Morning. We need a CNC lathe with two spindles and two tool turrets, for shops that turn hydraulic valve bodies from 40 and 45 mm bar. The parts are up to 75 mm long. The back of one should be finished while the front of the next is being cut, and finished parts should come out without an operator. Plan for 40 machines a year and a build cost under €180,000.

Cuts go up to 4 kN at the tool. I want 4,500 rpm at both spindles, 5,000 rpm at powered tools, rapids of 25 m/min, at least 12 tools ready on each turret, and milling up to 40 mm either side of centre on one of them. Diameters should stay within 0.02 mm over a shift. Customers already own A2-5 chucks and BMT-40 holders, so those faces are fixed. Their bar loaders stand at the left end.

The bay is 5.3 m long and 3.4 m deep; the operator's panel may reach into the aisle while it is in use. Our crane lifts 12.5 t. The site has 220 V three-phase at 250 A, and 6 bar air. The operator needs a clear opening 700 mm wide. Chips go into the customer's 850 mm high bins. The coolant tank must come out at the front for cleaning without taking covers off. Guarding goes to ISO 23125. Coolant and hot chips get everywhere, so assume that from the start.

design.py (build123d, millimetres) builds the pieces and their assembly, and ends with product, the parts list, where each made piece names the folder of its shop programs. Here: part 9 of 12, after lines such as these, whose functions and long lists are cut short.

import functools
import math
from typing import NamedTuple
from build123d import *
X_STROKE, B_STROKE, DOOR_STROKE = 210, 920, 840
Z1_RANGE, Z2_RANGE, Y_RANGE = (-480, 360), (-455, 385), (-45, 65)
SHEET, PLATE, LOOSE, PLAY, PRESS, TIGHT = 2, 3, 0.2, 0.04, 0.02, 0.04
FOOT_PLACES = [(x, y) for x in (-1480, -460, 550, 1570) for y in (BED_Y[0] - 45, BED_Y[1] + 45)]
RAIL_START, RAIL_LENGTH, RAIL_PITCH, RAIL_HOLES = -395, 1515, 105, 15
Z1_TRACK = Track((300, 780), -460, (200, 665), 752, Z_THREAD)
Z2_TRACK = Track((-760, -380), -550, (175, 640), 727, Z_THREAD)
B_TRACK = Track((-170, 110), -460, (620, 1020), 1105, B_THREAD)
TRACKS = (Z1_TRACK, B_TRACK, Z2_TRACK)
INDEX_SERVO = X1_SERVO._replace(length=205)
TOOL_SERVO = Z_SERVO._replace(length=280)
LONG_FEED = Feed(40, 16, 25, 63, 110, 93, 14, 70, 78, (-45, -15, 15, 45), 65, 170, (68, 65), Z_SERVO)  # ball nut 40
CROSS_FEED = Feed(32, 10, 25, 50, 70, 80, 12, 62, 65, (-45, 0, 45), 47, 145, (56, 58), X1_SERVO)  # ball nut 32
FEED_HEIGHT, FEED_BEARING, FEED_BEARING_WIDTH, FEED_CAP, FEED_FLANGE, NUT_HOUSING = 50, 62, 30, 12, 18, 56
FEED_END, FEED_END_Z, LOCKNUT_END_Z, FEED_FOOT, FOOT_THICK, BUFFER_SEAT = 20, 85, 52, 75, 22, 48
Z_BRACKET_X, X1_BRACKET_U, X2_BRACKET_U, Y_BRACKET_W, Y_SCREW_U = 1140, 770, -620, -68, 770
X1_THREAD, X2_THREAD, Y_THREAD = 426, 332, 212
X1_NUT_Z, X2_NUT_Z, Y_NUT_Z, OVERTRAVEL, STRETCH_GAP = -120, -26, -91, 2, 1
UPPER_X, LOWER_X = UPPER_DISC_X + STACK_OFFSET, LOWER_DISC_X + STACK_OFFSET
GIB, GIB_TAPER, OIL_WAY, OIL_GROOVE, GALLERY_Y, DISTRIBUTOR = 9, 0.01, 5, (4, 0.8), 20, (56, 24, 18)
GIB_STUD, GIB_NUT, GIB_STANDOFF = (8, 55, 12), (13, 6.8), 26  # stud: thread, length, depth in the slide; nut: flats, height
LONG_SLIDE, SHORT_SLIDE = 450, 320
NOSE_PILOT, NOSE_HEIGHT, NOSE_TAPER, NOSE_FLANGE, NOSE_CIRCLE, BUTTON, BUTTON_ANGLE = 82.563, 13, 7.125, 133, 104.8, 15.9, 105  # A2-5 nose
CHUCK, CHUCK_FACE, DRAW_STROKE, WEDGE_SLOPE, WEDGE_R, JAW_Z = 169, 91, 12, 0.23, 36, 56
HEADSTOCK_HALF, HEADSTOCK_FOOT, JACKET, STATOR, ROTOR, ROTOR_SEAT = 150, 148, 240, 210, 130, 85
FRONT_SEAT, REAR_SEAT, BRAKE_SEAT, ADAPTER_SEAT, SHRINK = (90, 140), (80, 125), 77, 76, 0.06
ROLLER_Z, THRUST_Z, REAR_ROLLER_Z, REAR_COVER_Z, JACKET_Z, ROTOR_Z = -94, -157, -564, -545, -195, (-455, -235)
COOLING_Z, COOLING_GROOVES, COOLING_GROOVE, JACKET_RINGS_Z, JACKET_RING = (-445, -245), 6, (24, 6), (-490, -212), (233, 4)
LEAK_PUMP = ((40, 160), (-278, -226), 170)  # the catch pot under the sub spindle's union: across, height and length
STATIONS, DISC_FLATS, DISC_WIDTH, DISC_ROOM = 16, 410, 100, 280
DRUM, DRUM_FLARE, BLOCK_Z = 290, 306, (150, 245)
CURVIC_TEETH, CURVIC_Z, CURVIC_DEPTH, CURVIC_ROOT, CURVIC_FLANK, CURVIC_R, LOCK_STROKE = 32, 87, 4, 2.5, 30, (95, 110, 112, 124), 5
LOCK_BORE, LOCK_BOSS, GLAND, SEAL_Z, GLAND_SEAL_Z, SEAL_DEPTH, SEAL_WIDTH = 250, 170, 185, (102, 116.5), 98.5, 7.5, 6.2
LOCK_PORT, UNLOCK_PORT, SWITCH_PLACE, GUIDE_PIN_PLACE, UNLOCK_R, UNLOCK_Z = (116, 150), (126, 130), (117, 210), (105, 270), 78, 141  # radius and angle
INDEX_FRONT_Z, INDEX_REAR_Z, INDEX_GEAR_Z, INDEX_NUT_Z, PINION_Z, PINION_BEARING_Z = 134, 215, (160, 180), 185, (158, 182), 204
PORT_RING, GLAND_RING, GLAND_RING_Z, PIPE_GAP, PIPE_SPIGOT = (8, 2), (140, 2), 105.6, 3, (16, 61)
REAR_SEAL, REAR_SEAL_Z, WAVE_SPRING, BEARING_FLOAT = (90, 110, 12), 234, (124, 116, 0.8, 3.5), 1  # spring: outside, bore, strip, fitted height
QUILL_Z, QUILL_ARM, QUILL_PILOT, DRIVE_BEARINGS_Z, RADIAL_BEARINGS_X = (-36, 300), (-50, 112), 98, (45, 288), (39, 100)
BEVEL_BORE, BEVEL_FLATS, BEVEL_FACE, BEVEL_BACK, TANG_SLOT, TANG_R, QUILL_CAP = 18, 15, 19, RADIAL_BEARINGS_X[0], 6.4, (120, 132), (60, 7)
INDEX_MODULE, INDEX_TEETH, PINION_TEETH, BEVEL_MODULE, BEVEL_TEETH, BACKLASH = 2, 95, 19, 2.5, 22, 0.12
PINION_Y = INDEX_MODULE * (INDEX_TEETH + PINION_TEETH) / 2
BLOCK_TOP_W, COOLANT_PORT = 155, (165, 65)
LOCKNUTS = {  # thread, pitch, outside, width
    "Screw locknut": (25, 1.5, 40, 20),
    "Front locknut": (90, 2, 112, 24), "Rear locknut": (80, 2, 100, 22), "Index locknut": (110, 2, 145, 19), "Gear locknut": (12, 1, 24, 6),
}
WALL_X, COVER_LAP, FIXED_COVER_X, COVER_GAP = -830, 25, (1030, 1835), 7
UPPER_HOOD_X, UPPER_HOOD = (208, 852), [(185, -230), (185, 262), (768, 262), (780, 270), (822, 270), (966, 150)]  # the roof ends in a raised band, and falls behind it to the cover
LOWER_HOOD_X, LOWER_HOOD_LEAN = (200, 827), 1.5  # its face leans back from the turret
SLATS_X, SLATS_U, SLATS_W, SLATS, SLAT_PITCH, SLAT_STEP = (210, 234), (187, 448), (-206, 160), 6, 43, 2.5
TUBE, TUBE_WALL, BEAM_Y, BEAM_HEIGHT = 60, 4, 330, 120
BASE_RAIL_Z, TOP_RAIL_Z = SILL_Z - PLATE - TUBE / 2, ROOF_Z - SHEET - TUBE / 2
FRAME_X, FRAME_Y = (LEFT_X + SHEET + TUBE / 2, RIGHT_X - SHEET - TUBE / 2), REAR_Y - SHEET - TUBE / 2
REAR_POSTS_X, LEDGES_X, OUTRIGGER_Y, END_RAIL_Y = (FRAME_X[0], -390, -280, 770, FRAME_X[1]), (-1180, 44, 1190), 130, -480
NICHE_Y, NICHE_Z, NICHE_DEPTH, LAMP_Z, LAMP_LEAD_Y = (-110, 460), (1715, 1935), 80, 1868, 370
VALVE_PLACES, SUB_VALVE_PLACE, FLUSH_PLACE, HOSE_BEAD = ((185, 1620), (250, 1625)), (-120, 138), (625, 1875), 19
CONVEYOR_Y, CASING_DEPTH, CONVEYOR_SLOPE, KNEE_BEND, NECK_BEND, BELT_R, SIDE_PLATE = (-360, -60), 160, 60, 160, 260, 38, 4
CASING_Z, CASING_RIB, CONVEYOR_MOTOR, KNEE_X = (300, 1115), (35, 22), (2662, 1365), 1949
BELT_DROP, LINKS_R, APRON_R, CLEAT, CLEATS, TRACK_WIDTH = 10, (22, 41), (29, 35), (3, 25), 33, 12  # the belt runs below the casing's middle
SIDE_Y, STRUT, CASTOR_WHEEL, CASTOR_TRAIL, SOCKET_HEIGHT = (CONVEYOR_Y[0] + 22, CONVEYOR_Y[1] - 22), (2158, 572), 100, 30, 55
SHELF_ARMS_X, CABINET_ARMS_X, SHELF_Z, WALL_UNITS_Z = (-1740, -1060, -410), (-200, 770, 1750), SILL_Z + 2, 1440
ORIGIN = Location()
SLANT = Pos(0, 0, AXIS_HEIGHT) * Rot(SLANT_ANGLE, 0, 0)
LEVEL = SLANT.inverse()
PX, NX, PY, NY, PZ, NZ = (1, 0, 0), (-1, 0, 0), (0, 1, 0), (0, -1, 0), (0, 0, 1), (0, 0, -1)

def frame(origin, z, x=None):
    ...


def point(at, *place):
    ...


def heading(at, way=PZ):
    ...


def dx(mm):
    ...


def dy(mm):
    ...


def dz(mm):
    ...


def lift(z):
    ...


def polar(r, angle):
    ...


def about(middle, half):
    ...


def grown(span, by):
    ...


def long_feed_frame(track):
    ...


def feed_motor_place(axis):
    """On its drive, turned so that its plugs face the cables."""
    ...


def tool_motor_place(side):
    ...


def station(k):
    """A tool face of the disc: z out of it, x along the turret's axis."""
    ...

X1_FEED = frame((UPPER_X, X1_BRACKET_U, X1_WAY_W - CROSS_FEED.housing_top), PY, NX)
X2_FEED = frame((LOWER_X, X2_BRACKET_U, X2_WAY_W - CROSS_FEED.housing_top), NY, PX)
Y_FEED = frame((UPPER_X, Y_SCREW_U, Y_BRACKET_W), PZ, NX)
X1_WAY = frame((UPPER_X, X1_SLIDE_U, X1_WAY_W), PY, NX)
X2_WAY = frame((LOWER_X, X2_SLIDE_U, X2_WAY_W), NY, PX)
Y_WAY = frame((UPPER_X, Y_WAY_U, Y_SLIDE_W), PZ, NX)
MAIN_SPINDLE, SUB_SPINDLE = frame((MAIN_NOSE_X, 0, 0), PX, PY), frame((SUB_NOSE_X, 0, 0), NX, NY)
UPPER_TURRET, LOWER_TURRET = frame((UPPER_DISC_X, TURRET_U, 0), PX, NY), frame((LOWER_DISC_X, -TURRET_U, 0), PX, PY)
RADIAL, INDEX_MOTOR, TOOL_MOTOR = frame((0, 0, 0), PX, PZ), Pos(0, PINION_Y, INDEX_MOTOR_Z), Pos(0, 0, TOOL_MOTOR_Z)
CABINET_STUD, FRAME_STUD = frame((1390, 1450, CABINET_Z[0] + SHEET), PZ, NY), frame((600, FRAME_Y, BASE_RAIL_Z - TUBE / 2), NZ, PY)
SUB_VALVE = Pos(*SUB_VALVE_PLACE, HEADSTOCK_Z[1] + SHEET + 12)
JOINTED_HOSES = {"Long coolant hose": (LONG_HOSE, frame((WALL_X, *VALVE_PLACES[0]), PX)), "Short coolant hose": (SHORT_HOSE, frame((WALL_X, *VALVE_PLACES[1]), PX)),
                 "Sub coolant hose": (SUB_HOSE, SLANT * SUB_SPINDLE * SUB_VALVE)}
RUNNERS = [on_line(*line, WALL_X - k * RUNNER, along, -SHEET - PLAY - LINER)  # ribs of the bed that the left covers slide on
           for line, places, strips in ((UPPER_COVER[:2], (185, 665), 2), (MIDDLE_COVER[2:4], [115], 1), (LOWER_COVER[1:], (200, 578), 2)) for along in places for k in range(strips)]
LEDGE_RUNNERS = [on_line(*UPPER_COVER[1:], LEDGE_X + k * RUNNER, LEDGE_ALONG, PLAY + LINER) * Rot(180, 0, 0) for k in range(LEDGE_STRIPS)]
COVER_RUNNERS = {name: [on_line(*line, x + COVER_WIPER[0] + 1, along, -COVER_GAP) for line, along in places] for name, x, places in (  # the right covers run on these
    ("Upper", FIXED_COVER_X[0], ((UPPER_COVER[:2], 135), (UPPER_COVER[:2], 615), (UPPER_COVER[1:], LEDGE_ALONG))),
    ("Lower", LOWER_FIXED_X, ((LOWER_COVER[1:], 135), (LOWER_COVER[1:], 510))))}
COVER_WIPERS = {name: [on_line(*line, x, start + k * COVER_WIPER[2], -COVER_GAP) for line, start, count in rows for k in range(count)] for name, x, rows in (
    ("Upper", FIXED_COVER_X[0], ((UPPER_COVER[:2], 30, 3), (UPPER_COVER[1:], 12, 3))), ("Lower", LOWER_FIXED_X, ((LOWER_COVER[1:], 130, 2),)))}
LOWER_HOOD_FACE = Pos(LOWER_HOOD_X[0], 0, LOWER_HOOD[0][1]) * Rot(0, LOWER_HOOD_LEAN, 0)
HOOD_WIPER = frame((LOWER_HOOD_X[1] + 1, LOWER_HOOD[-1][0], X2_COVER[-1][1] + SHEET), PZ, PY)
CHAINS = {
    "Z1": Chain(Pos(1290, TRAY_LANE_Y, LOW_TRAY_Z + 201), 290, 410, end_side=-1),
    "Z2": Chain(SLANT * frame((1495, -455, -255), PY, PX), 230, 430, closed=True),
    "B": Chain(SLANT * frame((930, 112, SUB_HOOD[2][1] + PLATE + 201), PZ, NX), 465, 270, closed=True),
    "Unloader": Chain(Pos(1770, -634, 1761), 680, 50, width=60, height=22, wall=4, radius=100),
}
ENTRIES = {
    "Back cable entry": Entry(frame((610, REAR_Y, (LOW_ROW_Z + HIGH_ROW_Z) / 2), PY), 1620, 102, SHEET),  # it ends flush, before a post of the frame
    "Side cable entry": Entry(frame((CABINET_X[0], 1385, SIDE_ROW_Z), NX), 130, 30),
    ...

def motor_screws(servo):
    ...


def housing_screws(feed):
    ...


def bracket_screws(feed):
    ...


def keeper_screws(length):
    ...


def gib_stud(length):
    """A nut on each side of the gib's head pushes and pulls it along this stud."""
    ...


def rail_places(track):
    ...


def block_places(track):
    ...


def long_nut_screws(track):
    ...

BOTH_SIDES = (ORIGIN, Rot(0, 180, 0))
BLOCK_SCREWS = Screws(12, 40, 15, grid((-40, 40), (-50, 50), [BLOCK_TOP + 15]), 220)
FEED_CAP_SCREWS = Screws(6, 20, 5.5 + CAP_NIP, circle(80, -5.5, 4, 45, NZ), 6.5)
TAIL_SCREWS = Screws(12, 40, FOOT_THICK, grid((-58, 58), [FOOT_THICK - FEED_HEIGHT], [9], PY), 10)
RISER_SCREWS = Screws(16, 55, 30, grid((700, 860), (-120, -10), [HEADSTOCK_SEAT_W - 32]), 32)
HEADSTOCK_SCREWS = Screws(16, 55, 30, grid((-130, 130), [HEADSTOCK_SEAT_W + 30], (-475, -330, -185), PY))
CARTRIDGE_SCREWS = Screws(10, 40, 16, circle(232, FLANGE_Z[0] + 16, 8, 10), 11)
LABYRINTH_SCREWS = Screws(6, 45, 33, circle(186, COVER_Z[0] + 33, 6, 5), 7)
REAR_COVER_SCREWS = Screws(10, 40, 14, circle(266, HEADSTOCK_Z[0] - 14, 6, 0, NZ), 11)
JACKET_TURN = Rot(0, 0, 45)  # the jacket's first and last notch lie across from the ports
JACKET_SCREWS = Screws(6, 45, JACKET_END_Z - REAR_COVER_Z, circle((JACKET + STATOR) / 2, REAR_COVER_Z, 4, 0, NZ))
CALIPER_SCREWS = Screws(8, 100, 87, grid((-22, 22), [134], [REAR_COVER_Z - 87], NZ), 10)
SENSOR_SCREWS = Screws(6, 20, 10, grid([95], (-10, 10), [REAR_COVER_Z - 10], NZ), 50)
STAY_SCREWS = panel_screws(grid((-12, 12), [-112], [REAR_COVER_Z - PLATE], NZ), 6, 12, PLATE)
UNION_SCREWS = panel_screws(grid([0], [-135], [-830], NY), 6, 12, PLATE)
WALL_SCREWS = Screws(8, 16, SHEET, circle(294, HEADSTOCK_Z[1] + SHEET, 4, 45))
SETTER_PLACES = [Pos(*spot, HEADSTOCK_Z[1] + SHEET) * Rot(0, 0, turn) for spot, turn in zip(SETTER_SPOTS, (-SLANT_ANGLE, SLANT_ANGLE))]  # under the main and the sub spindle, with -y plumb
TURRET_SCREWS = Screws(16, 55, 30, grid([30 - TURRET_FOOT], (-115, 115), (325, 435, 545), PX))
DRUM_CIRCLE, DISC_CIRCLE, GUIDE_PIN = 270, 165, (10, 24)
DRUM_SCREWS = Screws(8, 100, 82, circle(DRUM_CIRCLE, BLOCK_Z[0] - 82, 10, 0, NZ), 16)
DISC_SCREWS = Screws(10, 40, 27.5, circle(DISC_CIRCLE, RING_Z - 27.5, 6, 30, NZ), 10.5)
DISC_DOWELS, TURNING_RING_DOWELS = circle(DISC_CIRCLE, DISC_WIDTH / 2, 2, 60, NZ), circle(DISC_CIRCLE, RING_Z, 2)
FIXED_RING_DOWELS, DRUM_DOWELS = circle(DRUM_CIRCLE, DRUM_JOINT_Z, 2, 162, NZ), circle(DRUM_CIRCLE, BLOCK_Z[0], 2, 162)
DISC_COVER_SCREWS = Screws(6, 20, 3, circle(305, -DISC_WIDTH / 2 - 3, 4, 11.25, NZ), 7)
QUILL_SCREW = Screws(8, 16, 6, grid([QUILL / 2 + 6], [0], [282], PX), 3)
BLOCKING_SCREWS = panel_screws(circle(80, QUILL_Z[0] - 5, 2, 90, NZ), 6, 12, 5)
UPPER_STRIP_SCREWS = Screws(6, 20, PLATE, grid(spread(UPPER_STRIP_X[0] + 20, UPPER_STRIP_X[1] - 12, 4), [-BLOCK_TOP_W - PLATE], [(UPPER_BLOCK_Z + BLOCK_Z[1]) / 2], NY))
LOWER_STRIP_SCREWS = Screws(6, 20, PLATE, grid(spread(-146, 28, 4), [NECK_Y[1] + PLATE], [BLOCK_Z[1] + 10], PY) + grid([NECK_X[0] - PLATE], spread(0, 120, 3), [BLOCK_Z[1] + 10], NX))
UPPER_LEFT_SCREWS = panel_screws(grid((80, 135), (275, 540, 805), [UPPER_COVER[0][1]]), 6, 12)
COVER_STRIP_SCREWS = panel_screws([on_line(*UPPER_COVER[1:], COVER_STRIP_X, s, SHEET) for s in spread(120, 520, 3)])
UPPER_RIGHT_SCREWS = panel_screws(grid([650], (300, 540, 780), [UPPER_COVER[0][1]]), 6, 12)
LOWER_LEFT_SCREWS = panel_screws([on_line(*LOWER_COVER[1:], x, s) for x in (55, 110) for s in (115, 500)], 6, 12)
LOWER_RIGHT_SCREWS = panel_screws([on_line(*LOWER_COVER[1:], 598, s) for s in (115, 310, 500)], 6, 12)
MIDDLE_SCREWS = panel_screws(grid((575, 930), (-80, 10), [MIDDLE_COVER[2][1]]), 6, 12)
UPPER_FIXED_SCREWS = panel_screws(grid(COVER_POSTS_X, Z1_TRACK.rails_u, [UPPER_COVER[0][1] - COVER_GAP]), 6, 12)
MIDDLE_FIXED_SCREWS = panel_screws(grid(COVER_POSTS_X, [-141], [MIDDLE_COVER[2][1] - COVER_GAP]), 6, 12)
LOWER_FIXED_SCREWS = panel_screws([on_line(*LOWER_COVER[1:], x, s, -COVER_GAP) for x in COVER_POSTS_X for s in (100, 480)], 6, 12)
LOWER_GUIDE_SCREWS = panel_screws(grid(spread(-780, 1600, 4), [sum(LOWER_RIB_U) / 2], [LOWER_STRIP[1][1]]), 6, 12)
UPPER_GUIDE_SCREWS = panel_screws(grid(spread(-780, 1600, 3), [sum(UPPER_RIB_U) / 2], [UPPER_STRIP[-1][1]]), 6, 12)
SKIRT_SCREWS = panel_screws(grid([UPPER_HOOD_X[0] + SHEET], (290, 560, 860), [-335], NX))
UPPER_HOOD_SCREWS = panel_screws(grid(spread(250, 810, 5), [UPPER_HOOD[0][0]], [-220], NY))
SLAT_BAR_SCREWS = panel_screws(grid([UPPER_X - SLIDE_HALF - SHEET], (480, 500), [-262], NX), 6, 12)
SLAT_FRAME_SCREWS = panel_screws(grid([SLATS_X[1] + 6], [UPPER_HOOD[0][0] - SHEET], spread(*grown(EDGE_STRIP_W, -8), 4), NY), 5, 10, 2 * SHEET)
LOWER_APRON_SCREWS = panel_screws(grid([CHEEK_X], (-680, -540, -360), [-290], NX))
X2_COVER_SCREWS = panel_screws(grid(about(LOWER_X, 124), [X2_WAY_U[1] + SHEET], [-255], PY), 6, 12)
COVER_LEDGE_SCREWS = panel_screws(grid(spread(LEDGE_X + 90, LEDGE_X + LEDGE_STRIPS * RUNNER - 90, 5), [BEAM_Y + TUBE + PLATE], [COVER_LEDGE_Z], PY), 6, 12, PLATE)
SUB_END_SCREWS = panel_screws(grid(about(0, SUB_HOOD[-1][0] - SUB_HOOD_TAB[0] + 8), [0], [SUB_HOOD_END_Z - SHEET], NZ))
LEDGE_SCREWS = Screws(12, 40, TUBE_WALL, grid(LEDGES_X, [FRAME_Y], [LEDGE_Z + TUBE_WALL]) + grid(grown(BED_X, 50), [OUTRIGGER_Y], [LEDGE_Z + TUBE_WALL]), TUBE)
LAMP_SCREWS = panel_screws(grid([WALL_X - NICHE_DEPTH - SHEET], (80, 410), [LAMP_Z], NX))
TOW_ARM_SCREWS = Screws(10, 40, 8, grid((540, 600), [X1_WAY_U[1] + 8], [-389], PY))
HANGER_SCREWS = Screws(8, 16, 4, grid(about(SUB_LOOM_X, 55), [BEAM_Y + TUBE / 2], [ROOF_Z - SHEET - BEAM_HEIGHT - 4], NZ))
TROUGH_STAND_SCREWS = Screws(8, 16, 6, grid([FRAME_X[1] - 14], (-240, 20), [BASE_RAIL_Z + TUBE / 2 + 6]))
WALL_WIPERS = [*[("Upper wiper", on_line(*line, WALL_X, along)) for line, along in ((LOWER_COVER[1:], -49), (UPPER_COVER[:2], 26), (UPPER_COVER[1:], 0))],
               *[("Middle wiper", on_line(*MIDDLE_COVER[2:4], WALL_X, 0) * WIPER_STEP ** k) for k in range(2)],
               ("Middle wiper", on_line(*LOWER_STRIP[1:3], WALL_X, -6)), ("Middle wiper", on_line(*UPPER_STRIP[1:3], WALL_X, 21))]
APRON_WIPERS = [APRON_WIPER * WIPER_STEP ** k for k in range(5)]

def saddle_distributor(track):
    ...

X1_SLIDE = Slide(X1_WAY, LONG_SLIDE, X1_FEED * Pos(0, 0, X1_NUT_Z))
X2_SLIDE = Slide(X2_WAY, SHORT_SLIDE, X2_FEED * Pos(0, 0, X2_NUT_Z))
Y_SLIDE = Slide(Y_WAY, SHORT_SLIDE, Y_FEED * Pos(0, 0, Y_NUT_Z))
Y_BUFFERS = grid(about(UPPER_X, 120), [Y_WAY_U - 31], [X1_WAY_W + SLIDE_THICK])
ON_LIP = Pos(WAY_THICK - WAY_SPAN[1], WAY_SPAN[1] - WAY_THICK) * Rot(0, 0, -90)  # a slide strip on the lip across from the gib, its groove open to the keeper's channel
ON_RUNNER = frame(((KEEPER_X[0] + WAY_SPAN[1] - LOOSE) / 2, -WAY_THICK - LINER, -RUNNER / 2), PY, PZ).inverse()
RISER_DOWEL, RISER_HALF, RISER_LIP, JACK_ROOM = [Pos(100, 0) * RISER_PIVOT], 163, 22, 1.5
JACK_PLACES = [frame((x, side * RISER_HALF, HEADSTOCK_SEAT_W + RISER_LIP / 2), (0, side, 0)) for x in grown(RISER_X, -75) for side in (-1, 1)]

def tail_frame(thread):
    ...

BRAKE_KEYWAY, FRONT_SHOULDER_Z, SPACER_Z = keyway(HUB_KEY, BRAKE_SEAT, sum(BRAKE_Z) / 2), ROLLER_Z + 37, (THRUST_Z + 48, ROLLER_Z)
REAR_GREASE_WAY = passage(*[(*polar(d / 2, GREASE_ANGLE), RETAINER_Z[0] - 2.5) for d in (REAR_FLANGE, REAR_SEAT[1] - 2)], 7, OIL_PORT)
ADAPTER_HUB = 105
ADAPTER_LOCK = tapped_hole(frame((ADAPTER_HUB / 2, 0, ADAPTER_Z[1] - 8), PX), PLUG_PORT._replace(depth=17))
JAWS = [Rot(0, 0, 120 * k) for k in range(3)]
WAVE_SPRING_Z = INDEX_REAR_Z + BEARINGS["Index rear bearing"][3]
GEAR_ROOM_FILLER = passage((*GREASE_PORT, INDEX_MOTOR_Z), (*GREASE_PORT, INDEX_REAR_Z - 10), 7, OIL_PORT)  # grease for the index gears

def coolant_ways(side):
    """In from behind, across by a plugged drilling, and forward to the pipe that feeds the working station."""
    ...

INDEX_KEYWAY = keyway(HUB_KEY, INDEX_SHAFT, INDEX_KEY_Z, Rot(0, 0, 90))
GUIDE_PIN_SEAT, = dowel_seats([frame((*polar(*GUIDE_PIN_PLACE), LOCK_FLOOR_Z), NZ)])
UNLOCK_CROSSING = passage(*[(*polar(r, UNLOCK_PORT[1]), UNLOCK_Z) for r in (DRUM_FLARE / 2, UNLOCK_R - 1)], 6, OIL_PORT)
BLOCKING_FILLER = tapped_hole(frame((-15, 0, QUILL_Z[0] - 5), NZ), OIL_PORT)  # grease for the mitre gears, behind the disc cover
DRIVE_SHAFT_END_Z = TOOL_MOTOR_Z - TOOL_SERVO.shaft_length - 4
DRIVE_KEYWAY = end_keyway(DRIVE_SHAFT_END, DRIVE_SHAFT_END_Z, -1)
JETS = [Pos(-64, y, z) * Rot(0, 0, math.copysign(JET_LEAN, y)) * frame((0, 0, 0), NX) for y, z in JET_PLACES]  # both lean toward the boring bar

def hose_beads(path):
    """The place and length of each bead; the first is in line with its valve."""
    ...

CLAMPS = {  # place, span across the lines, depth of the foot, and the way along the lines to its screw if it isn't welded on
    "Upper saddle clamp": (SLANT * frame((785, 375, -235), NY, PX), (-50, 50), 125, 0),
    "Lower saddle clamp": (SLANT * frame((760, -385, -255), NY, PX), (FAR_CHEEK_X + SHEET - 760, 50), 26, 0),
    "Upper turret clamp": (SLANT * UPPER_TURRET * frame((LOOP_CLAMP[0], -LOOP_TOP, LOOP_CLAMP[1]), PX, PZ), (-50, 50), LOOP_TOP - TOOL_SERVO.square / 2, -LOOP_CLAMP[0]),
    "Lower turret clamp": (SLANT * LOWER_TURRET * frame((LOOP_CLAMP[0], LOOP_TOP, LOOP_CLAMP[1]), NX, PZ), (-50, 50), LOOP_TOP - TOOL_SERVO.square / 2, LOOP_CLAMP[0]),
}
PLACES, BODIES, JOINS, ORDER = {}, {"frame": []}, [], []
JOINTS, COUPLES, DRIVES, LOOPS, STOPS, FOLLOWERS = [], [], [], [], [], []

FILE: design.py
class Stage:
    """Puts copies in place in one frame, and lists the steps. Moves lead from a copy's place outward."""

    def __init__(self, at=ORIGIN, steps=None):
        self.at, self.steps = at, [] if steps is None else steps

    def within(self, at):
        return Stage(self.at * at, self.steps)

    def aside(self, at=ORIGIN):
        return Stage(self.at * at)

    def fit(self, name, body, at=ORIGIN):
        PLACES.setdefault(name, []).append(self.at * at)
        BODIES.setdefault(body, []).append(f"{name}-{len(PLACES[name])}")
        return BODIES[body][-1]

    def step(self, copies, *moves, **how):
        ways = [Vector(heading(self.at, move)) for move in moves]
        if len(ways) == 1:
            how = {"from": list(ways[0].normalized()), "travel": round(ways[0].length, 1)}
        elif ways:
            how = {"path": [list(way) for way in ways]}
        self.steps.append({"put": list(copies), **how})
        return copies

    def put(self, name, body, *moves, at=ORIGIN, on=(), by="weld"):
        copy, = self.step([self.fit(name, body, at)], *moves)
        JOINS.extend([copy, other, by] for other in ([on] if isinstance(on, str) else on))
        return copy

    def unit(self, parts, *moves, at=ORIGIN):
        """The parts (name, body, place) of one bought unit, in one step."""
        return self.step([self.fit(name, body, at * (place[0] if place else ORIGIN)) for name, body, *place in parts], *moves)

    def bearing(self, name, turning, still, *moves, at, shaft, seat=None):
        inner, outer = self.unit([(f"{name} inner ring", turning), (f"{name} outer ring", still)], *moves, at=at)
        JOINS.extend([copy, other, "press"] for copy, other in ((inner, shaft), (outer, seat)) if other)
        return inner, outer

    def screw(self, screws, body, *then):
        ways = {}
        for place in screws.places:
            ways.setdefault(tuple(heading(place)), []).append(self.fit(screws.name, body, place))
        for way, copies in ways.items():
            self.step(copies, tuple(v * (screws.length + 1) for v in way), *then)

    def mount(self, group, name, *moves):
        self.steps.append({"group": name, "steps": group.steps})
        self.step([f"@{name}"], *moves)

    def joint(self, name, kind, on, axis, at=(0, 0, 0), **more):
        """A joint that moves the body of the same name."""
        JOINTS.append({"name": name, "type": kind, "on": on, "moves": name, "at": point(self.at, *at), "axis": heading(self.at, axis), **more})


def drive(joint, by, rated, peak, speed, brake=False, **more):
    DRIVES.append({"joint": joint, "by": list(by), "rated": round(rated, 1), "peak": round(peak, 1), "speed": speed, "brake": brake, **more})


def seal(stage, name, body, at):
    stage.step([stage.fit(name, body, at)], in_place="opened")


def dowels(stage, places, body, seat):
    for place in places:
        stage.within(place).put("Guide pin", body, dz(GUIDE_PIN[1]), at=lift(-GUIDE_PIN[1] / 2), on=seat, by="press")


def cable_entry(stage, name, body, wall):
    Stage(ENTRIES[name].at, stage.steps).put(name, body, dz(20), on=wall, by="press")


def feed_drive(seat, axis, base, feed, screw_name, motor, thread, nut_z, torque, speed, *moves, tail=True, buffers=("motor", "tail")):
    """A ball screw with its bearings and servo, built aside and set on its seat."""
    size, turning, unit = "Long" if feed is LONG_FEED else "Cross", f"{axis} screw", seat.aside()
    screw, nut = unit.unit([(f"{screw_name} ball screw", turning), (f"{size} ball nut", axis, lift(nut_z))])
    unit.put(f"{size} nut housing", axis, dz(-thread - 60), at=lift(nut_z))
    for end, name, at in [("motor", f"{size} motor bracket", ORIGIN), ("tail", "Tail support", tail_frame(thread))][:1 + tail]:
        support = unit.aside(at)
        housing = support.put(name, base)
        support.bearing("Screw bearing", turning, base, dz(-40 if end == "motor" else 40), at=ORIGIN, shaft=screw, seat=housing)
        if end == "motor":
            housing = support.put("Bearing cap", base, dz(-20))
            support.screw(FEED_CAP_SCREWS, base)
        if end in buffers:
            support.put("Buffer", base, dz(-20), on=housing, by="press")
        unit.within(at).mount(support, f"{axis} {end} support", dz(120))
        unit.within(at).put("Screw locknut", turning, dz(160), at=lift(FEED_BEARING_WIDTH))
    coupling = unit.put(f"{size} coupling", turning, dz(130), at=lift(FEED_END_Z - 25), on=screw, by="clamp")
    case, shaft = unit.unit([(f"{motor} motor case", base, feed_motor_place(axis)), (f"{'Long' if feed is LONG_FEED else 'Short'} axis motor shaft", turning, lift(feed.motor_z))], dz(100))
    JOINS.append([shaft, coupling, "clamp"])
    unit.screw(motor_screws(feed.servo).at(lift(feed.motor_z)), base)
    seat.mount(unit, f"{axis} drive", *moves)
    seat.screw(bracket_screws(feed), base)
    if tail:
        seat.screw(TAIL_SCREWS.at(tail_frame(thread)), base)
    seat.joint(turning, "hinge", base, PZ)
    slide = next(joint for joint in JOINTS if joint["name"] == axis)
    COUPLES.append({"follows": turning, "drive": axis, "ratio": -360 / feed.lead * round(Vector(slide["axis"]).dot(Vector(heading(seat.at)))), "between": [screw, nut], "unit": True})
    thrust = torque * 2 * math.pi * 0.9 / (feed.lead / 1000)
    drive(axis, (case, shaft), thrust, 3 * thrust, speed, brake=feed is CROSS_FEED)


def box_slide(stage, name, axis, plate, *moves):
    """A lined slide, set on its ways and nut, with its keepers, gib and oil distributor."""
    way, length, nut = plate
    size, lined, on_way = "Long" if length == LONG_SLIDE else "Short", stage.aside(), stage.within(way)
    slide = lined.put(name, axis)
    for side in BOTH_SIDES:
        lined.within(way * side).put(f"{size} way liner", axis, dy(-60), on=slide, by="glue")
    lined.within(way).put("Slide strip", axis, dx(20), dy(-60), at=ON_LIP, on=slide, by="glue")
    stage.mount(lined, name.lower(), *moves)
    stage.screw(housing_screws(CROSS_FEED).at(nut), axis)
    for side in BOTH_SIDES:
        strip = on_way.aside(side)
        keeper = strip.put(f"{size} keeper", axis)
        strip.put("Slide strip", axis, dy(20), on=keeper, by="glue")
        on_way.mount(strip, keeper.lower(), dz(700))
        on_way.within(side).screw(keeper_screws(length), axis)
    stud, = gib_stud(length).places
    head = on_way.within(Pos(stud.position.X, stud.position.Y, length / 2 + GIB_STANDOFF))
    on_way.put("Gib stud", axis, dz(20), at=stud)
    head.put("Nut M8", axis, dz(40), at=lift(-GIB_NUT[1]) * Rot(0, 0, 90))
    on_way.put(f"{size} gib", axis, dz(length + 80))
    head.put("Nut M8", axis, dz(20), at=lift(GIB))
    stage.within(plate.distributor).put("Oil distributor", axis, dz(12))
    return slide


def fixed_cover(bed, which, screws, move):
    """A fixed way cover with its wipers, and the runners that carry the sliding cover."""
    lined = bed.aside()
    cover = lined.put(f"{which} fixed cover", "frame")
    for place in COVER_WIPERS[which]:
        lined.within(place).put("Cover wiper", "frame", dx(-30), on=cover, by="glue")
    for place in COVER_RUNNERS[which]:
        lined.within(place).put("Cover runner", "frame", dz(20), on=cover, by="glue")
    bed.mount(lined, f"{which.lower()} fixed cover", move)
    bed.screw(screws, "frame")

def build_axes(machine):
    bed = machine.within(SLANT)
    bed.put("Bed", "frame")
    machine.unit([("Levelling foot", "frame", Pos(*place)) for place in FOOT_PLACES], dz(-120))
    bed.joint("z1 axis", "slide", "frame", PX, (UPPER_X, Z1_TRACK.middle_u, Z1_TRACK.top_w), range=Z1_RANGE)
    bed.joint("x1 axis", "slide", "z1 axis", PY, X1_WAY.position, range=grown((-X_STROKE, 0), OVERTRAVEL))
    bed.joint("y axis", "slide", "x1 axis", PZ, Y_WAY.position, range=grown(Y_RANGE, OVERTRAVEL))
    bed.joint("z2 axis", "slide", "frame", PX, (LOWER_X, Z2_TRACK.middle_u, Z2_TRACK.top_w), range=Z2_RANGE)
    bed.joint("x2 axis", "slide", "z2 axis", NY, X2_WAY.position, range=grown((-X_STROKE, 0), OVERTRAVEL))
    bed.joint("b axis", "slide", "frame", PX, (sum(B_TRACK.blocks_x) / 2, B_TRACK.middle_u, B_TRACK.top_w), range=(-B_STROKE, 0))
    for track, axis, saddle, speed in zip(TRACKS, ("z1 axis", "b axis", "z2 axis"), ("Upper saddle", "Sub carriage", "Lower saddle"), (500, 667, 500)):
        for rail in rail_places(track):
            bed.put("Guide rail", "frame", dz(400), at=rail)
            for x in reversed(track.blocks_x):
                bed.put("Guide block", axis, dx(RAIL_START - x - 90), dz(400), at=Pos(x - RAIL_START, 0) * rail)
        feed_drive(bed.within(long_feed_frame(track)), axis, "frame", LONG_FEED, "B" if track is B_TRACK else "Long", "Long axis", track.thread, track.nut_x - Z_BRACKET_X, 20, speed, dy(500))
        piped = bed.aside()
        piped.put(saddle, axis)
        piped.within(saddle_distributor(track)).put("Oil distributor", axis, dz(12))
        bed.mount(piped, saddle.lower(), dz(500))
        bed.screw(BLOCK_SCREWS.at(*block_places(track)), axis)
        bed.screw(long_nut_screws(track), axis)
    for place in RUNNERS:
        bed.put("Slide strip", "frame", dz(100), at=place * ON_RUNNER, on="Bed-1", by="glue")
    fixed_cover(bed, "Lower", LOWER_FIXED_SCREWS, dz(400))
    for name, body, screws, *shift in (("Lower left cover", "z2 axis", LOWER_LEFT_SCREWS),
                                       ("Lower right cover", "z2 axis", LOWER_RIGHT_SCREWS, dx(40)), ("Middle fixed cover", "frame", MIDDLE_FIXED_SCREWS),
                                       ("Middle cover", "b axis", MIDDLE_SCREWS, dx(40), dz(30), dy(15)), ("Upper cover guide", "frame", UPPER_GUIDE_SCREWS)):
        bed.put(name, body, *shift, dz(400))
        bed.screw(screws, body)
    bed.put("Lower cover guide", "frame", dx(2800))
    bed.screw(LOWER_GUIDE_SCREWS, "frame")
    dowels(bed, RISER_DOWEL, "b axis", "Sub carriage-1")
    bed.put("Sub riser", "b axis", dz(300))
    bed.screw(RISER_SCREWS, "b axis")
    feed_drive(bed.within(X1_FEED), "x1 axis", "z1 axis", CROSS_FEED, "X1", "X1", X1_THREAD, X1_NUT_Z, 12, 500, dy(400), buffers=["tail"])
    slide = box_slide(bed, "Upper cross slide", "x1 axis", X1_SLIDE, dz(300))
    for place in Y_BUFFERS:
        bed.put("Buffer", "x1 axis", dz(600), at=place * Rot(180, 0, 0) * lift(FEED_CAP), on=slide, by="press")
    bed.put("Slat bar", "x1 axis", dz(500))
    bed.screw(SLAT_BAR_SCREWS, "x1 axis")
    feed_drive(bed.within(Y_FEED), "y axis", "x1 axis", CROSS_FEED, "Y", "Short axis", Y_THREAD, Y_NUT_Z, 8, 500, dy(20), dz(600), tail=False)
    box_slide(bed, "Y slide", "y axis", Y_SLIDE, dy(-80), dz(600))
    feed_drive(bed.within(X2_FEED), "x2 axis", "z2 axis", CROSS_FEED, "X2", "Short axis", X2_THREAD, X2_NUT_Z, 8, 500, dy(400))
    box_slide(bed, "Lower cross slide", "x2 axis", X2_SLIDE, dz(300))
    bed.put("Lower way cover", "z2 axis", dz(300))
    bed.screw(X2_COVER_SCREWS, "z2 axis")
    fixed_cover(bed, "Upper", UPPER_FIXED_SCREWS, dx(1000))
    for name, body, screws, move in (("Upper right cover", "z1 axis", UPPER_RIGHT_SCREWS, dx(1800)), ("Upper skirt", "z1 axis", SKIRT_SCREWS, dz(800))):
        bed.put(name, body, move)
        bed.screw(screws, body)


def build_turret(bed, which, base, at, side, tooling):
    disc_body, lock, pinion_body, shaft_body, radial_body, live = (f"{which} {part}" for part in ("turret", "turret lock", "index pinion", "tool drive", "radial shaft", "driven tool"))
    unit, placed = bed.aside(at), bed.within(at)
    housing = unit.put(f"{which.capitalize()} turret housing", base)
    meshed = Rot(0, 0, 90)
    inner, _ = unit.bearing("Pinion bearing", pinion_body, base, dz(130), dy(120), at=Pos(0, PINION_Y, PINION_BEARING_Z), shaft=None, seat=housing)
    pinion = unit.put("Index pinion", pinion_body, dz(-150), at=Pos(0, PINION_Y) * meshed, on=inner, by="press")
    pipe = unit.within(Pos(COOLANT_PORT[0], side * COOLANT_PORT[1]))
    pipe.put("Coolant seal", base, dz(-20), on=pipe.put("Coolant pipe", base, dz(-30), on=housing, by="press"), by="press")
    for port in (coolant_ways(side)[1], GEAR_ROOM_FILLER):
        unit.within(port.at).put("Sealing plug", base, dz(15))

    for port in (LOCK_PORT, UNLOCK_PORT):
        unit.put("Port ring", base, dz(-20), at=Pos(*polar(*port), BLOCK_Z[0] + 0.375 * PORT_RING[1]))
    unit.put("Index seal", base, dz(-120), at=lift(REAR_SEAL_Z), on=housing, by="press")
    unit.put("Wave spring", base, dz(-120), at=lift(WAVE_SPRING_Z))
    core = unit.aside()
    spindle = core.put("Index spindle", disc_body)
    dowels(core, DISC_DOWELS + TURNING_RING_DOWELS, disc_body, spindle)
    core.put("Turning ring", disc_body, dz(200), on=spindle, by="press")
    fixed = core.put("Fixed ring", base, dz(220))
    core.put("Disc seal", base, dz(-40), at=lift(DISC_WIDTH / 2 + 2), on=fixed, by="press")
    drum, sealed, closure = core.aside(), core.aside(), core.aside()
    cylinder = drum.put("Lock cylinder", base)
    drum.within(GUIDE_PIN_SEAT.at).put("Guide pin", base, dz(70), at=lift(-GUIDE_PIN_SEAT.steps[0][1]), on=cylinder, by="press")
    drum.within(UNLOCK_CROSSING.at).put("Sealing plug", base, dz(12))
    dowels(drum, FIXED_RING_DOWELS + DRUM_DOWELS, base, cylinder)
    seal(drum, "Gland ring", base, lift(GLAND_RING_Z))
    drum.put("Lock switch", base, dz(30), at=Pos(*polar(*SWITCH_PLACE), BLOCK_Z[0]))
    piston = sealed.put("Lock piston", lock)
    for name, z in zip(("Outer piston seal", "Inner piston seal"), SEAL_Z):
        seal(sealed, name, lock, lift(z))
    drum.mount(sealed, f"{which} lock piston", dz(-60))
    closure.put("Lock gland", base)
    seal(closure, "Inner piston seal", base, lift(GLAND_SEAL_Z))
    drum.mount(closure, f"{which} lock gland", dz(-40))
    core.mount(drum, f"{which} lock cylinder", dz(180))
    core.bearing("Index front bearing", disc_body, base, dz(130), at=lift(INDEX_FRONT_Z), shaft=spindle)
    core.put("Lock thrust bearing", base, dz(120))
    core.within(INDEX_KEYWAY.at).put("Hub key", disc_body, dz(5), dy(100))
    gear = core.put("Index gear", disc_body, dz(120), at=meshed, on=spindle, by="press")
    core.put("Index locknut", disc_body, dz(80), at=lift(INDEX_NUT_Z))
    core.bearing("Index rear bearing", disc_body, base, dz(50), at=lift(INDEX_REAR_Z), shaft=spindle)
    unit.mount(core, f"{which} index spindle", dz(-120))
    unit.screw(DRUM_SCREWS, base)
    unit.put(f"{which.capitalize()} tool disc", disc_body, dz(-60))
    unit.screw(DISC_SCREWS, disc_body)
    head = unit.aside()
    quill, arm = head.put("Drive quill", base), head.within(RADIAL)
    inners = [arm.bearing("Drive shaft bearing", radial_body, base, dz(way), at=lift(x), shaft=None, seat=quill)[0] for x, way in zip(RADIAL_BEARINGS_X, (-110, 30))]
    inner, _ = head.bearing("Drive shaft bearing", shaft_body, base, dz(-110), at=lift(DRIVE_BEARINGS_Z[0]), shaft=None, seat=quill)
    shaft = head.put("Drive shaft", shaft_body, dz(-580), on=inner, by="press")
    head.bearing("Drive shaft bearing", shaft_body, base, dz(260), at=lift(DRIVE_BEARINGS_Z[1]), shaft=None, seat=quill)
    head.put("Screw locknut", shaft_body, dz(260), at=lift(QUILL_Z[1]))
    driving = head.put("Bevel gear", shaft_body, dz(-90), on=shaft, by="press")
    driven = head.put("Bevel gear", radial_body, dz(-90), at=RADIAL)
    slotted = arm.put("Radial shaft", radial_body, dz(120), on=[driven, *inners], by="press")
    arm.put("Gear locknut", radial_body, dz(-90), at=lift(BEVEL_FACE - LOCKNUTS["Gear locknut"][3]))
    arm.put("Quill cap", base, dz(-20), at=lift(QUILL_ARM[0]), on=quill, by="press")
    head.put("Blocking ring", base, dz(-40))
    head.screw(BLOCKING_SCREWS, base)
    head.within(BLOCKING_FILLER.at).put("Sealing plug", base, dz(15))
    unit.mount(head, f"{which} drive quill", dz(-620))
    unit.screw(QUILL_SCREW, base)
    unit.put("Disc cover", disc_body, dz(-30))
    unit.screw(DISC_COVER_SCREWS, disc_body)
    bed.mount(unit, f"{which} turret unit", dz(600))
    placed.screw(TURRET_SCREWS, base, dx(10))

    index_motor = placed.unit([("Index motor case", base), ("Short axis motor shaft", pinion_body, meshed)], dz(60), dy(10), dx(260), at=INDEX_MOTOR)
    placed.screw(motor_screws(INDEX_SERVO).at(INDEX_MOTOR), base, dz(200), dx(260))
    placed.within(DRIVE_KEYWAY.at).put("Shaft key", shaft_body, dz(60))
    coupling = placed.put("Long coupling", shaft_body, dz(130), at=lift(DRIVE_SHAFT_END_Z - 25), on=shaft, by="clamp")
    tool_motor = placed.unit([("Tool motor case", base, tool_motor_place(side)), ("Long axis motor shaft", shaft_body, TOOL_MOTOR)], dz(120))
    placed.screw(motor_screws(TOOL_SERVO).at(TOOL_MOTOR), base)
    Stage(steps=bed.steps).within(CLAMPS[f"{which.capitalize()} turret clamp"][0]).put(f"{which.capitalize()} turret clamp", base, dy(40))
    JOINS.append([tool_motor[1], coupling, "clamp"])

    placed.joint(lock, "slide", base, PZ, (0, 0, CURVIC_Z), range=(0, LOCK_STROKE))
    placed.joint(disc_body, "hinge", base, PZ, (0, 0, BLOCK_Z[0]), after={lock: LOCK_STROKE})
    placed.joint(pinion_body, "hinge", base, PZ, (0, PINION_Y, 205))
    placed.joint(shaft_body, "hinge", base, PZ, (0, 0, 170))
    placed.joint(radial_body, "hinge", base, PX, (75, 0, 0))
    COUPLES.append({"follows": pinion_body, "drive": disc_body, "ratio": -INDEX_TEETH / PINION_TEETH, "between": [pinion, gear]})
    COUPLES.append({"follows": radial_body, "drive": shaft_body, "ratio": -1, "between": [driven, driving]})
    drive(lock, (cylinder, piston), 92000, 105000, 100)  # 264 cm2 at 35 and 40 bar; 42 cm2 draw it back
    drive(disc_body, index_motor, 72, 216, 900)  # 15 N m x 5 x 0.96
    drive(shaft_body, tool_motor, 23.5, 35, 36000)

    for k in range(STATIONS):
        face, holder = unit.within(station(k)), tooling.get(k)
        if holder is None:
            face.put("Station plug", disc_body, dz(40))
            continue
        if holder == "Driven holder":
            _, tang = face.unit([(holder, disc_body), ("Driven spindle", live)], dz(110))
            # its tang is blocked until the disc has brought it into the radial shaft's slot
            face.joint(live, "hinge", disc_body, PZ, after={lock: LOCK_STROKE, disc_body: (180 - 360 * k / STATIONS) % 360 - 180})
            FOLLOWERS.append({"joint": live, "between": [tang, slotted], "pushed": True})
        else:
            fitted = face.put(holder, disc_body, dz(40))
        if holder == "Boring holder":
            for place in JETS:
                face.within(place).put("Coolant jet", disc_body, dz(30), on=fitted, by="press")


def build_spindle(bed, which, base, at, jaw_angle, drain_turn):
    turning, draw, spin = f"{which} spindle", f"{which} chuck", Rot(0, 0, jaw_angle)
    unit, placed = bed.aside(at), bed.within(at)
    unit.put("Headstock", base)
    motor = unit.aside()
    jacket = motor.put("Cooling jacket", base, at=JACKET_TURN)
    for z in JACKET_RINGS_Z:
        seal(motor, "Jacket ring", base, lift(z))
    stator = motor.put("Spindle stator", base, dz(-340), on=jacket, by="press")
    unit.mount(motor, f"{which} stator", dz(-360))

    core = unit.aside()
    shaft = core.put("Spindle", turning, at=spin)
    core.put("Drive button", turning, dz(30), at=spin * Pos(*polar(NOSE_CIRCLE / 2, BUTTON_ANGLE)), on=shaft, by="press")
    core.put("Labyrinth cover", base, dz(-700), at=Rot(0, 0, drain_turn))
    core.bearing("Front roller bearing", turning, base, dz(-650), at=lift(ROLLER_Z), shaft=shaft)
    core.put("Inner spacer", turning, dz(-620))
    core.put("Outer spacer", base, dz(-620))
    core.bearing("Thrust bearing", turning, base, dz(-600), at=lift(THRUST_Z), shaft=shaft)
    core.put("Front locknut", turning, dz(-560), at=lift(THRUST_Z - 24))
    core.put("Bearing cartridge", base, dz(-660))
    core.screw(LABYRINTH_SCREWS, base)
    rotor = core.put("Spindle rotor", turning, dz(-470), on=shaft, by="press")
    unit.mount(core, f"{which} spindle cartridge", dz(700))
    unit.screw(CARTRIDGE_SCREWS, base)
    unit.put("Grease retainer", turning, dz(-190), on=shaft, by="press")
    _, outer = unit.bearing("Rear roller bearing", turning, base, dz(-170), at=lift(REAR_ROLLER_Z), shaft=shaft)
    unit.put("Rear bearing housing", base, dz(-190), on=outer, by="press")
    unit.screw(REAR_COVER_SCREWS, base)
    unit.screw(JACKET_SCREWS.at(JACKET_TURN), base)
    unit.within(REAR_GREASE_WAY.at).put("Sealing plug", base, dz(15))
    unit.put("Rear locknut", turning, dz(-140), at=lift(REAR_ROLLER_Z - 22))
    unit.put("Encoder ring", turning, dz(-110), on=shaft, by="press")
    unit.put("Encoder head", base, dx(100))
    unit.screw(SENSOR_SCREWS, base)
    unit.put("Union stay", base, dy(-150))
    unit.screw(STAY_SCREWS, base)
    unit.within(spin * BRAKE_KEYWAY.at).put("Hub key", turning, dz(30))
    unit.put("Brake disc", turning, dz(-300), at=spin, on=shaft, by="press")
    unit.put("Brake caliper", base, dy(100))
    unit.screw(CALIPER_SCREWS, base)
    unit.put("Cylinder adapter", turning, dz(-260))
    unit.within(ADAPTER_LOCK.at).put("Set screw M8x8", turning, dz(20), at=lift(8 - (ADAPTER_HUB - ADAPTER_SEAT + PLAY) / 2))
    cylinder = unit.unit([("Chuck cylinder", turning), ("Chuck piston", draw), ("Rotary union", base)], dz(-220))
    unit.screw(UNION_SCREWS, base)
    unit.put("Draw tube", draw, dz(800))
    bed.mount(unit, f"{which} headstock", dz(600))
    for side in (-1, 1):
        placed.screw(HEADSTOCK_SCREWS._replace(places=[p for p in HEADSTOCK_SCREWS.places if p.position.X * side > 0]), base, dx(36 * side), dy(400))

    for place in JACK_PLACES * (at is SUB_SPINDLE):
        bed.within(place).put("Set screw M8x8", base, dz(20), at=lift(HEADSTOCK_FOOT + 8 - RISER_HALF))
    chuck, jaws = placed.within(spin), [f"{which} jaw {k + 1}" for k in range(3)]
    chuck.unit([("Chuck body", turning), ("Chuck wedge", draw), *[("Master jaw", jaw, place) for jaw, place in zip(jaws, JAWS)]], dz(100))
    placed.joint(turning, "hinge", base, PZ, (0, 0, ROLLER_Z))
    placed.joint(draw, "slide", turning, PZ, (0, 0, JAW_Z), range=about(0, DRAW_STROKE / 2))
    for jaw, place in zip(jaws, JAWS):
        way = chuck.within(place)
        way.put("Top jaw", jaw, dz(50))
        way.joint(jaw, "slide", turning, PX, (65, 0, 66))
        LOOPS.append({"between": [draw, jaw], "type": "slot", "at": point(way.at, WEDGE_R + 1, 0, JAW_Z + 8), "axis": heading(way.at, PY), "along": heading(way.at, Vector(-WEDGE_SLOPE, 0, 1).normalized())})
    drive(turning, (stator, rotor), 105, 143, 30000, brake=True)  # 11 and 15 kW from 1000 rpm, to 5000 rpm
    drive(draw, cylinder[:2], 22000, 22000, 60)  # 105 cm2 at 21 bar, the most that its reducing valve gives


def coolant_hose(stage, name, body):
    path, valve = JOINTED_HOSES[name]
    last, length = hose_beads(path)[-1]
    stage.unit([(name, body), ("Valve handle", body, valve), ("Hose nozzle", body, last * lift(length + 4))], tuple(20 * v for v in heading(valve)))


def build_frame(machine):
    weldment = machine.aside()
    base = weldment.put("Rear rail", "frame")
    posts = [weldment.put("Rear post", "frame", dz(50), at=Pos(x, 0), on=base) for x in REAR_POSTS_X]
    top = weldment.put("Rear rail", "frame", dz(50), at=lift(TOP_RAIL_Z - BASE_RAIL_Z), on=posts)
    rails = [weldment.put("End base rail", "frame", dy(-50), at=Pos(x, 0), on=base) for x in FRAME_X]
    props = [weldment.put("Rear post", "frame", dz(50), at=Pos(x, BEAM_Y + TUBE / 2 - FRAME_Y), on=rail) for x, rail in zip(FRAME_X, rails)]
    tops = [weldment.put("End top rail", "frame", dz(100), at=Pos(x, 0), on=[prop, top]) for x, prop in zip(FRAME_X, props)]
    beam = weldment.put("Top beam", "frame", dz(200), on=props + tops)
    for rail, turn in zip(rails, (Pos(sum(FRAME_X), 2 * OUTRIGGER_Y) * Rot(0, 0, 180), ORIGIN)):
        weldment.put("Outrigger", "frame", dz(-100), at=turn, on=rail)
    arms = [weldment.put("Rear arm", "frame", dy(50), at=Pos(x, 0), on=base) for x in SHELF_ARMS_X + CABINET_ARMS_X]
    weldment.put("Service shelf", "frame", dy(400), on=arms[:len(SHELF_ARMS_X)])
    weldment.put("Earth stud", "frame", dz(-30), at=FRAME_STUD, on=base)
    weldment.put("Low tray", "frame", dy(-100), on=posts[:4])
    weldment.put("Headstock tray", "frame", dx(100), dy(-2000), on=[posts[0], props[0]])
    riser = weldment.put("Riser tray", "frame", dx(200), on=[rails[1], tops[1]])
    tray = weldment.put("High tray", "frame", dy(-100), on=[*posts[1:4], riser])
    weldment.put("Roof tray", "frame", dz(200), on=[tray, beam])
    lined = machine.aside()
    ledge = lined.put("Cover ledge", "frame")
    for place in LEDGE_RUNNERS:
        lined.within(SLANT * place).put("Slide strip", "frame", dz(20), at=ON_RUNNER, on=ledge, by="glue")
    weldment.mount(lined, "cover ledge", dz(-95), dy(-1500))
    weldment.screw(COVER_LEDGE_SCREWS, "frame")
    machine.mount(weldment, "enclosure frame", (0, -30, 40), dz(40), dy(2000))
    for place in LEDGE_SCREWS.places:
        machine.screw(LEDGE_SCREWS._replace(places=[place]), "frame", dz(TUBE))


def drag_chain(machine, name, lies_on, other):
    end, place = CHAINS[name].end
    machine.within(CHAINS[name].at).unit([(f"{name} drag chain", lies_on), (end, other, place)])
    machine.steps[-1]["in_place"] = "threaded"


def build_chains(machine):
    machine.put("Tow arm", "z1 axis", dy(8), dz(100), dx(400), dy(900))
    machine.screw(TOW_ARM_SCREWS.at(SLANT), "z1 axis")
    drag_chain(machine, "Z1", "frame", "z1 axis")
    trough = machine.aside()
    trough.put("Lower trough", "frame", dz(50), at=SLANT, on=trough.put("Trough stand", "frame"))
    machine.mount(trough, "lower trough", dx(800))
    machine.screw(TROUGH_STAND_SCREWS, "frame")
    drag_chain(machine, "Z2", "frame", "z2 axis")
    hanger = machine.aside()
    hanger.put("Hanger rib", "frame", dz(50), on=hanger.put("Chain hanger", "frame"))
    machine.mount(hanger, "chain hanger", dy(-1200))
    machine.screw(HANGER_SCREWS, "frame")
    drag_chain(machine, "B", "b axis", "frame")


def slat_cover(bed):
    """The slats hang from the cross slide, and stack on the frame's lower bar as it comes down."""
    pack, cover = bed.aside(), bed.aside()
    guide = cover.put("Slat frame", "z1 axis")
    for k, body in enumerate(["z1 axis", *[f"slat {n}" for n in range(2, SLATS)], "x1 axis"]):
        above = SLAT_PITCH * (SLATS - 1 - k)
        x, u = SLATS_X[1] - 5.5 - SLAT_STEP * k, SLATS_U[0] + max(SHEET, SLAT_PITCH * k)
        slat = pack.put("Slat", body, *[dz(400)][:k], at=Pos(x, u), on={"z1 axis": guide, "x1 axis": "Slat bar-1"}.get(body, ()))
        if body.startswith("slat"):
            bed.joint(body, "slide", "x1 axis", PY, (x, u + 20, SLATS_W[0]), range=(0, above))
            FOLLOWERS.append({"joint": body, "between": [slat, guide], "toward": -1})
    cover.mount(pack, "slats", dy(300))
    bed.mount(cover, "slat cover", dz(600))

def build_hoods(machine):
    bed = machine.within(SLANT)
    upper, lower, sub = bed.within(UPPER_TURRET), bed.within(LOWER_TURRET), bed.within(SUB_SPINDLE)
    past_chuck = (dz(300), dy(700))
    machine.within(CLAMPS["Upper saddle clamp"][0]).put("Upper saddle clamp", "z1 axis", dy(700), on="Upper right cover-1")
    slat_cover(bed)
    hood = bed.aside()
    wrap = hood.put("Upper hood", "z1 axis")
    hood.put("Upper hood face", "z1 axis", dx(-30), at=Pos(UPPER_HOOD_X[0], 0), on=wrap)
    hood.put("Upper hood end", "z1 axis", dx(30), at=Pos(UPPER_HOOD_X[1] - SHEET, 0), on=wrap)
    bed.mount(hood, "upper hood", dz(700))
    bed.screw(UPPER_HOOD_SCREWS, "z1 axis")
    bed.put("Edge strip", "z1 axis", dy(-20), dz(600))
    bed.screw(SLAT_FRAME_SCREWS, "z1 axis")
    shutter = upper.aside()
    shutter.put("Shutter strip", "y axis", dz(-30), on=shutter.put("Turret shutter", "y axis"))
    upper.mount(shutter, "shutter", dx(-230))
    upper.screw(UPPER_STRIP_SCREWS, "y axis")
    bed.put("Upper left cover", "z1 axis", dx(-2100))
    bed.screw(UPPER_LEFT_SCREWS, "z1 axis")
    bed.put("Cover strip", "z1 axis", dz(10), dx(-500), dz(900))
    bed.screw(COVER_STRIP_SCREWS, "z1 axis", dx(-500))

    apron = bed.aside()
    wrap = apron.put("Saddle apron", "z2 axis")
    apron.put("Saddle cheek", "z2 axis", dx(-30), on=wrap)
    cheek = apron.put("Far cheek", "z2 axis", dx(30), on=wrap)
    apron.put("Lower saddle clamp", "z2 axis", dx(30), at=LEVEL * CLAMPS["Lower saddle clamp"][0], on=cheek)
    apron.put("Tow duct", "z2 axis", dx(30), on=cheek)
    cable_entry(apron, "Cheek cable entry", "z2 axis", cheek)
    bed.mount(apron, "saddle apron", dy(-700))
    bed.screw(LOWER_APRON_SCREWS, "z2 axis")
    hood = bed.aside()
    wrap = hood.put("Lower hood", "x2 axis")
    face = hood.put("Lower hood face", "x2 axis", dx(-30), at=LOWER_HOOD_FACE, on=wrap)
    hood.put("Lower hood end", "x2 axis", dx(30), at=Pos(LOWER_HOOD_X[1] - SHEET, 0), on=wrap)
    hood.put("Hood strip", "x2 axis", dx(-30), at=LOWER_TURRET, on=face)
    hood.put("Upper wiper", "x2 axis", dy(30), at=HOOD_WIPER)
    for place in APRON_WIPERS:
        hood.put("Middle wiper", "x2 axis", dy(-30), at=place)
    bed.mount(hood, "lower hood", dz(600))
    lower.screw(LOWER_STRIP_SCREWS, "x2 axis")

    hood = sub.aside()
    wrap = hood.put("Sub hood", "b axis")
    face = hood.put("Sub hood face", "b axis", dz(30), on=wrap)
    hood.put("Valve socket", "b axis", dz(30), at=SUB_VALVE * lift(SHEET), on=face)
    hood.put("Hood trough", "b axis", dy(30), at=SUB_SPINDLE.inverse(), on=wrap)
    sub.mount(hood, "sub spindle hood", *past_chuck)
    sub.screw(WALL_SCREWS, "b axis", *past_chuck)
    end = sub.aside()
    end.put("Sub hood end", "b axis")
    end.put("Leak oil pump", "b axis", dz(20))
    sub.mount(end, "sub hood's end plate", dz(-LEAK_PUMP[2] - 5), dy(600))
    sub.screw(SUB_END_SCREWS, "b axis")
    cable_entry(sub, "Hood cable entry", "b axis", "Sub hood end-1")

    group = machine.aside()
    wall = group.put("Headstock wall", "frame")
    niche = group.put("Lamp niche", "frame", dx(-30), on=wall)
    for y, move in ((NICHE_Y[0] - SHEET, -30), (NICHE_Y[1], 30)):
        group.put("Niche end", "frame", dy(move), dx(-100), at=Pos(0, y), on=niche)
    for place in (*VALVE_PLACES, FLUSH_PLACE):
        group.put("Valve socket", "frame", dx(-100), at=frame((WALL_X, *place), PX), on=wall)
    group.put("Lamp body", "frame", dx(120))
    group.screw(LAMP_SCREWS, "frame")
    bed.mount(group, "headstock wall", dx(400), dz(1500))
    bed.within(MAIN_SPINDLE).screw(WALL_SCREWS, "frame", *past_chuck)
    for name, place in WALL_WIPERS:
        bed.within(place).put(name, "frame", dx(20), dz(6), dx(330))
    for spindle, body, place in zip((bed.within(MAIN_SPINDLE), sub), ("frame", "b axis"), SETTER_PLACES):
        spindle.put("Tool setter base", body, *past_chuck, at=place)
    for name, body in zip(JOINTED_HOSES, ("frame", "frame", "b axis")):
        coolant_hose(machine, name, body)
    machine.put("Flush nozzle", "frame", dx(20), at=frame((WALL_X, *FLUSH_PLACE), PX))


def tracked_side(casing, side, face, pan):
    """A side plate of the conveyor, with the belt's three tracks welded to its inner face."""
    wall = casing.aside()
    plate = wall.put("Conveyor side", "frame", at=Pos(0, min(face, face + side * SIDE_PLATE) - SIDE_Y[0]), on=pan)
    for name, width in (("Carrying track", TRACK_WIDTH), ("Return track", CASING_RIB[1]), ("Knee track", CASING_RIB[1])):
        wall.put(name, "frame", dy(-60 * side), at=Pos(0, min(face, face - side * width)), on=plate)
    casing.mount(wall, plate.lower(), dy(60 * side))
    return plate
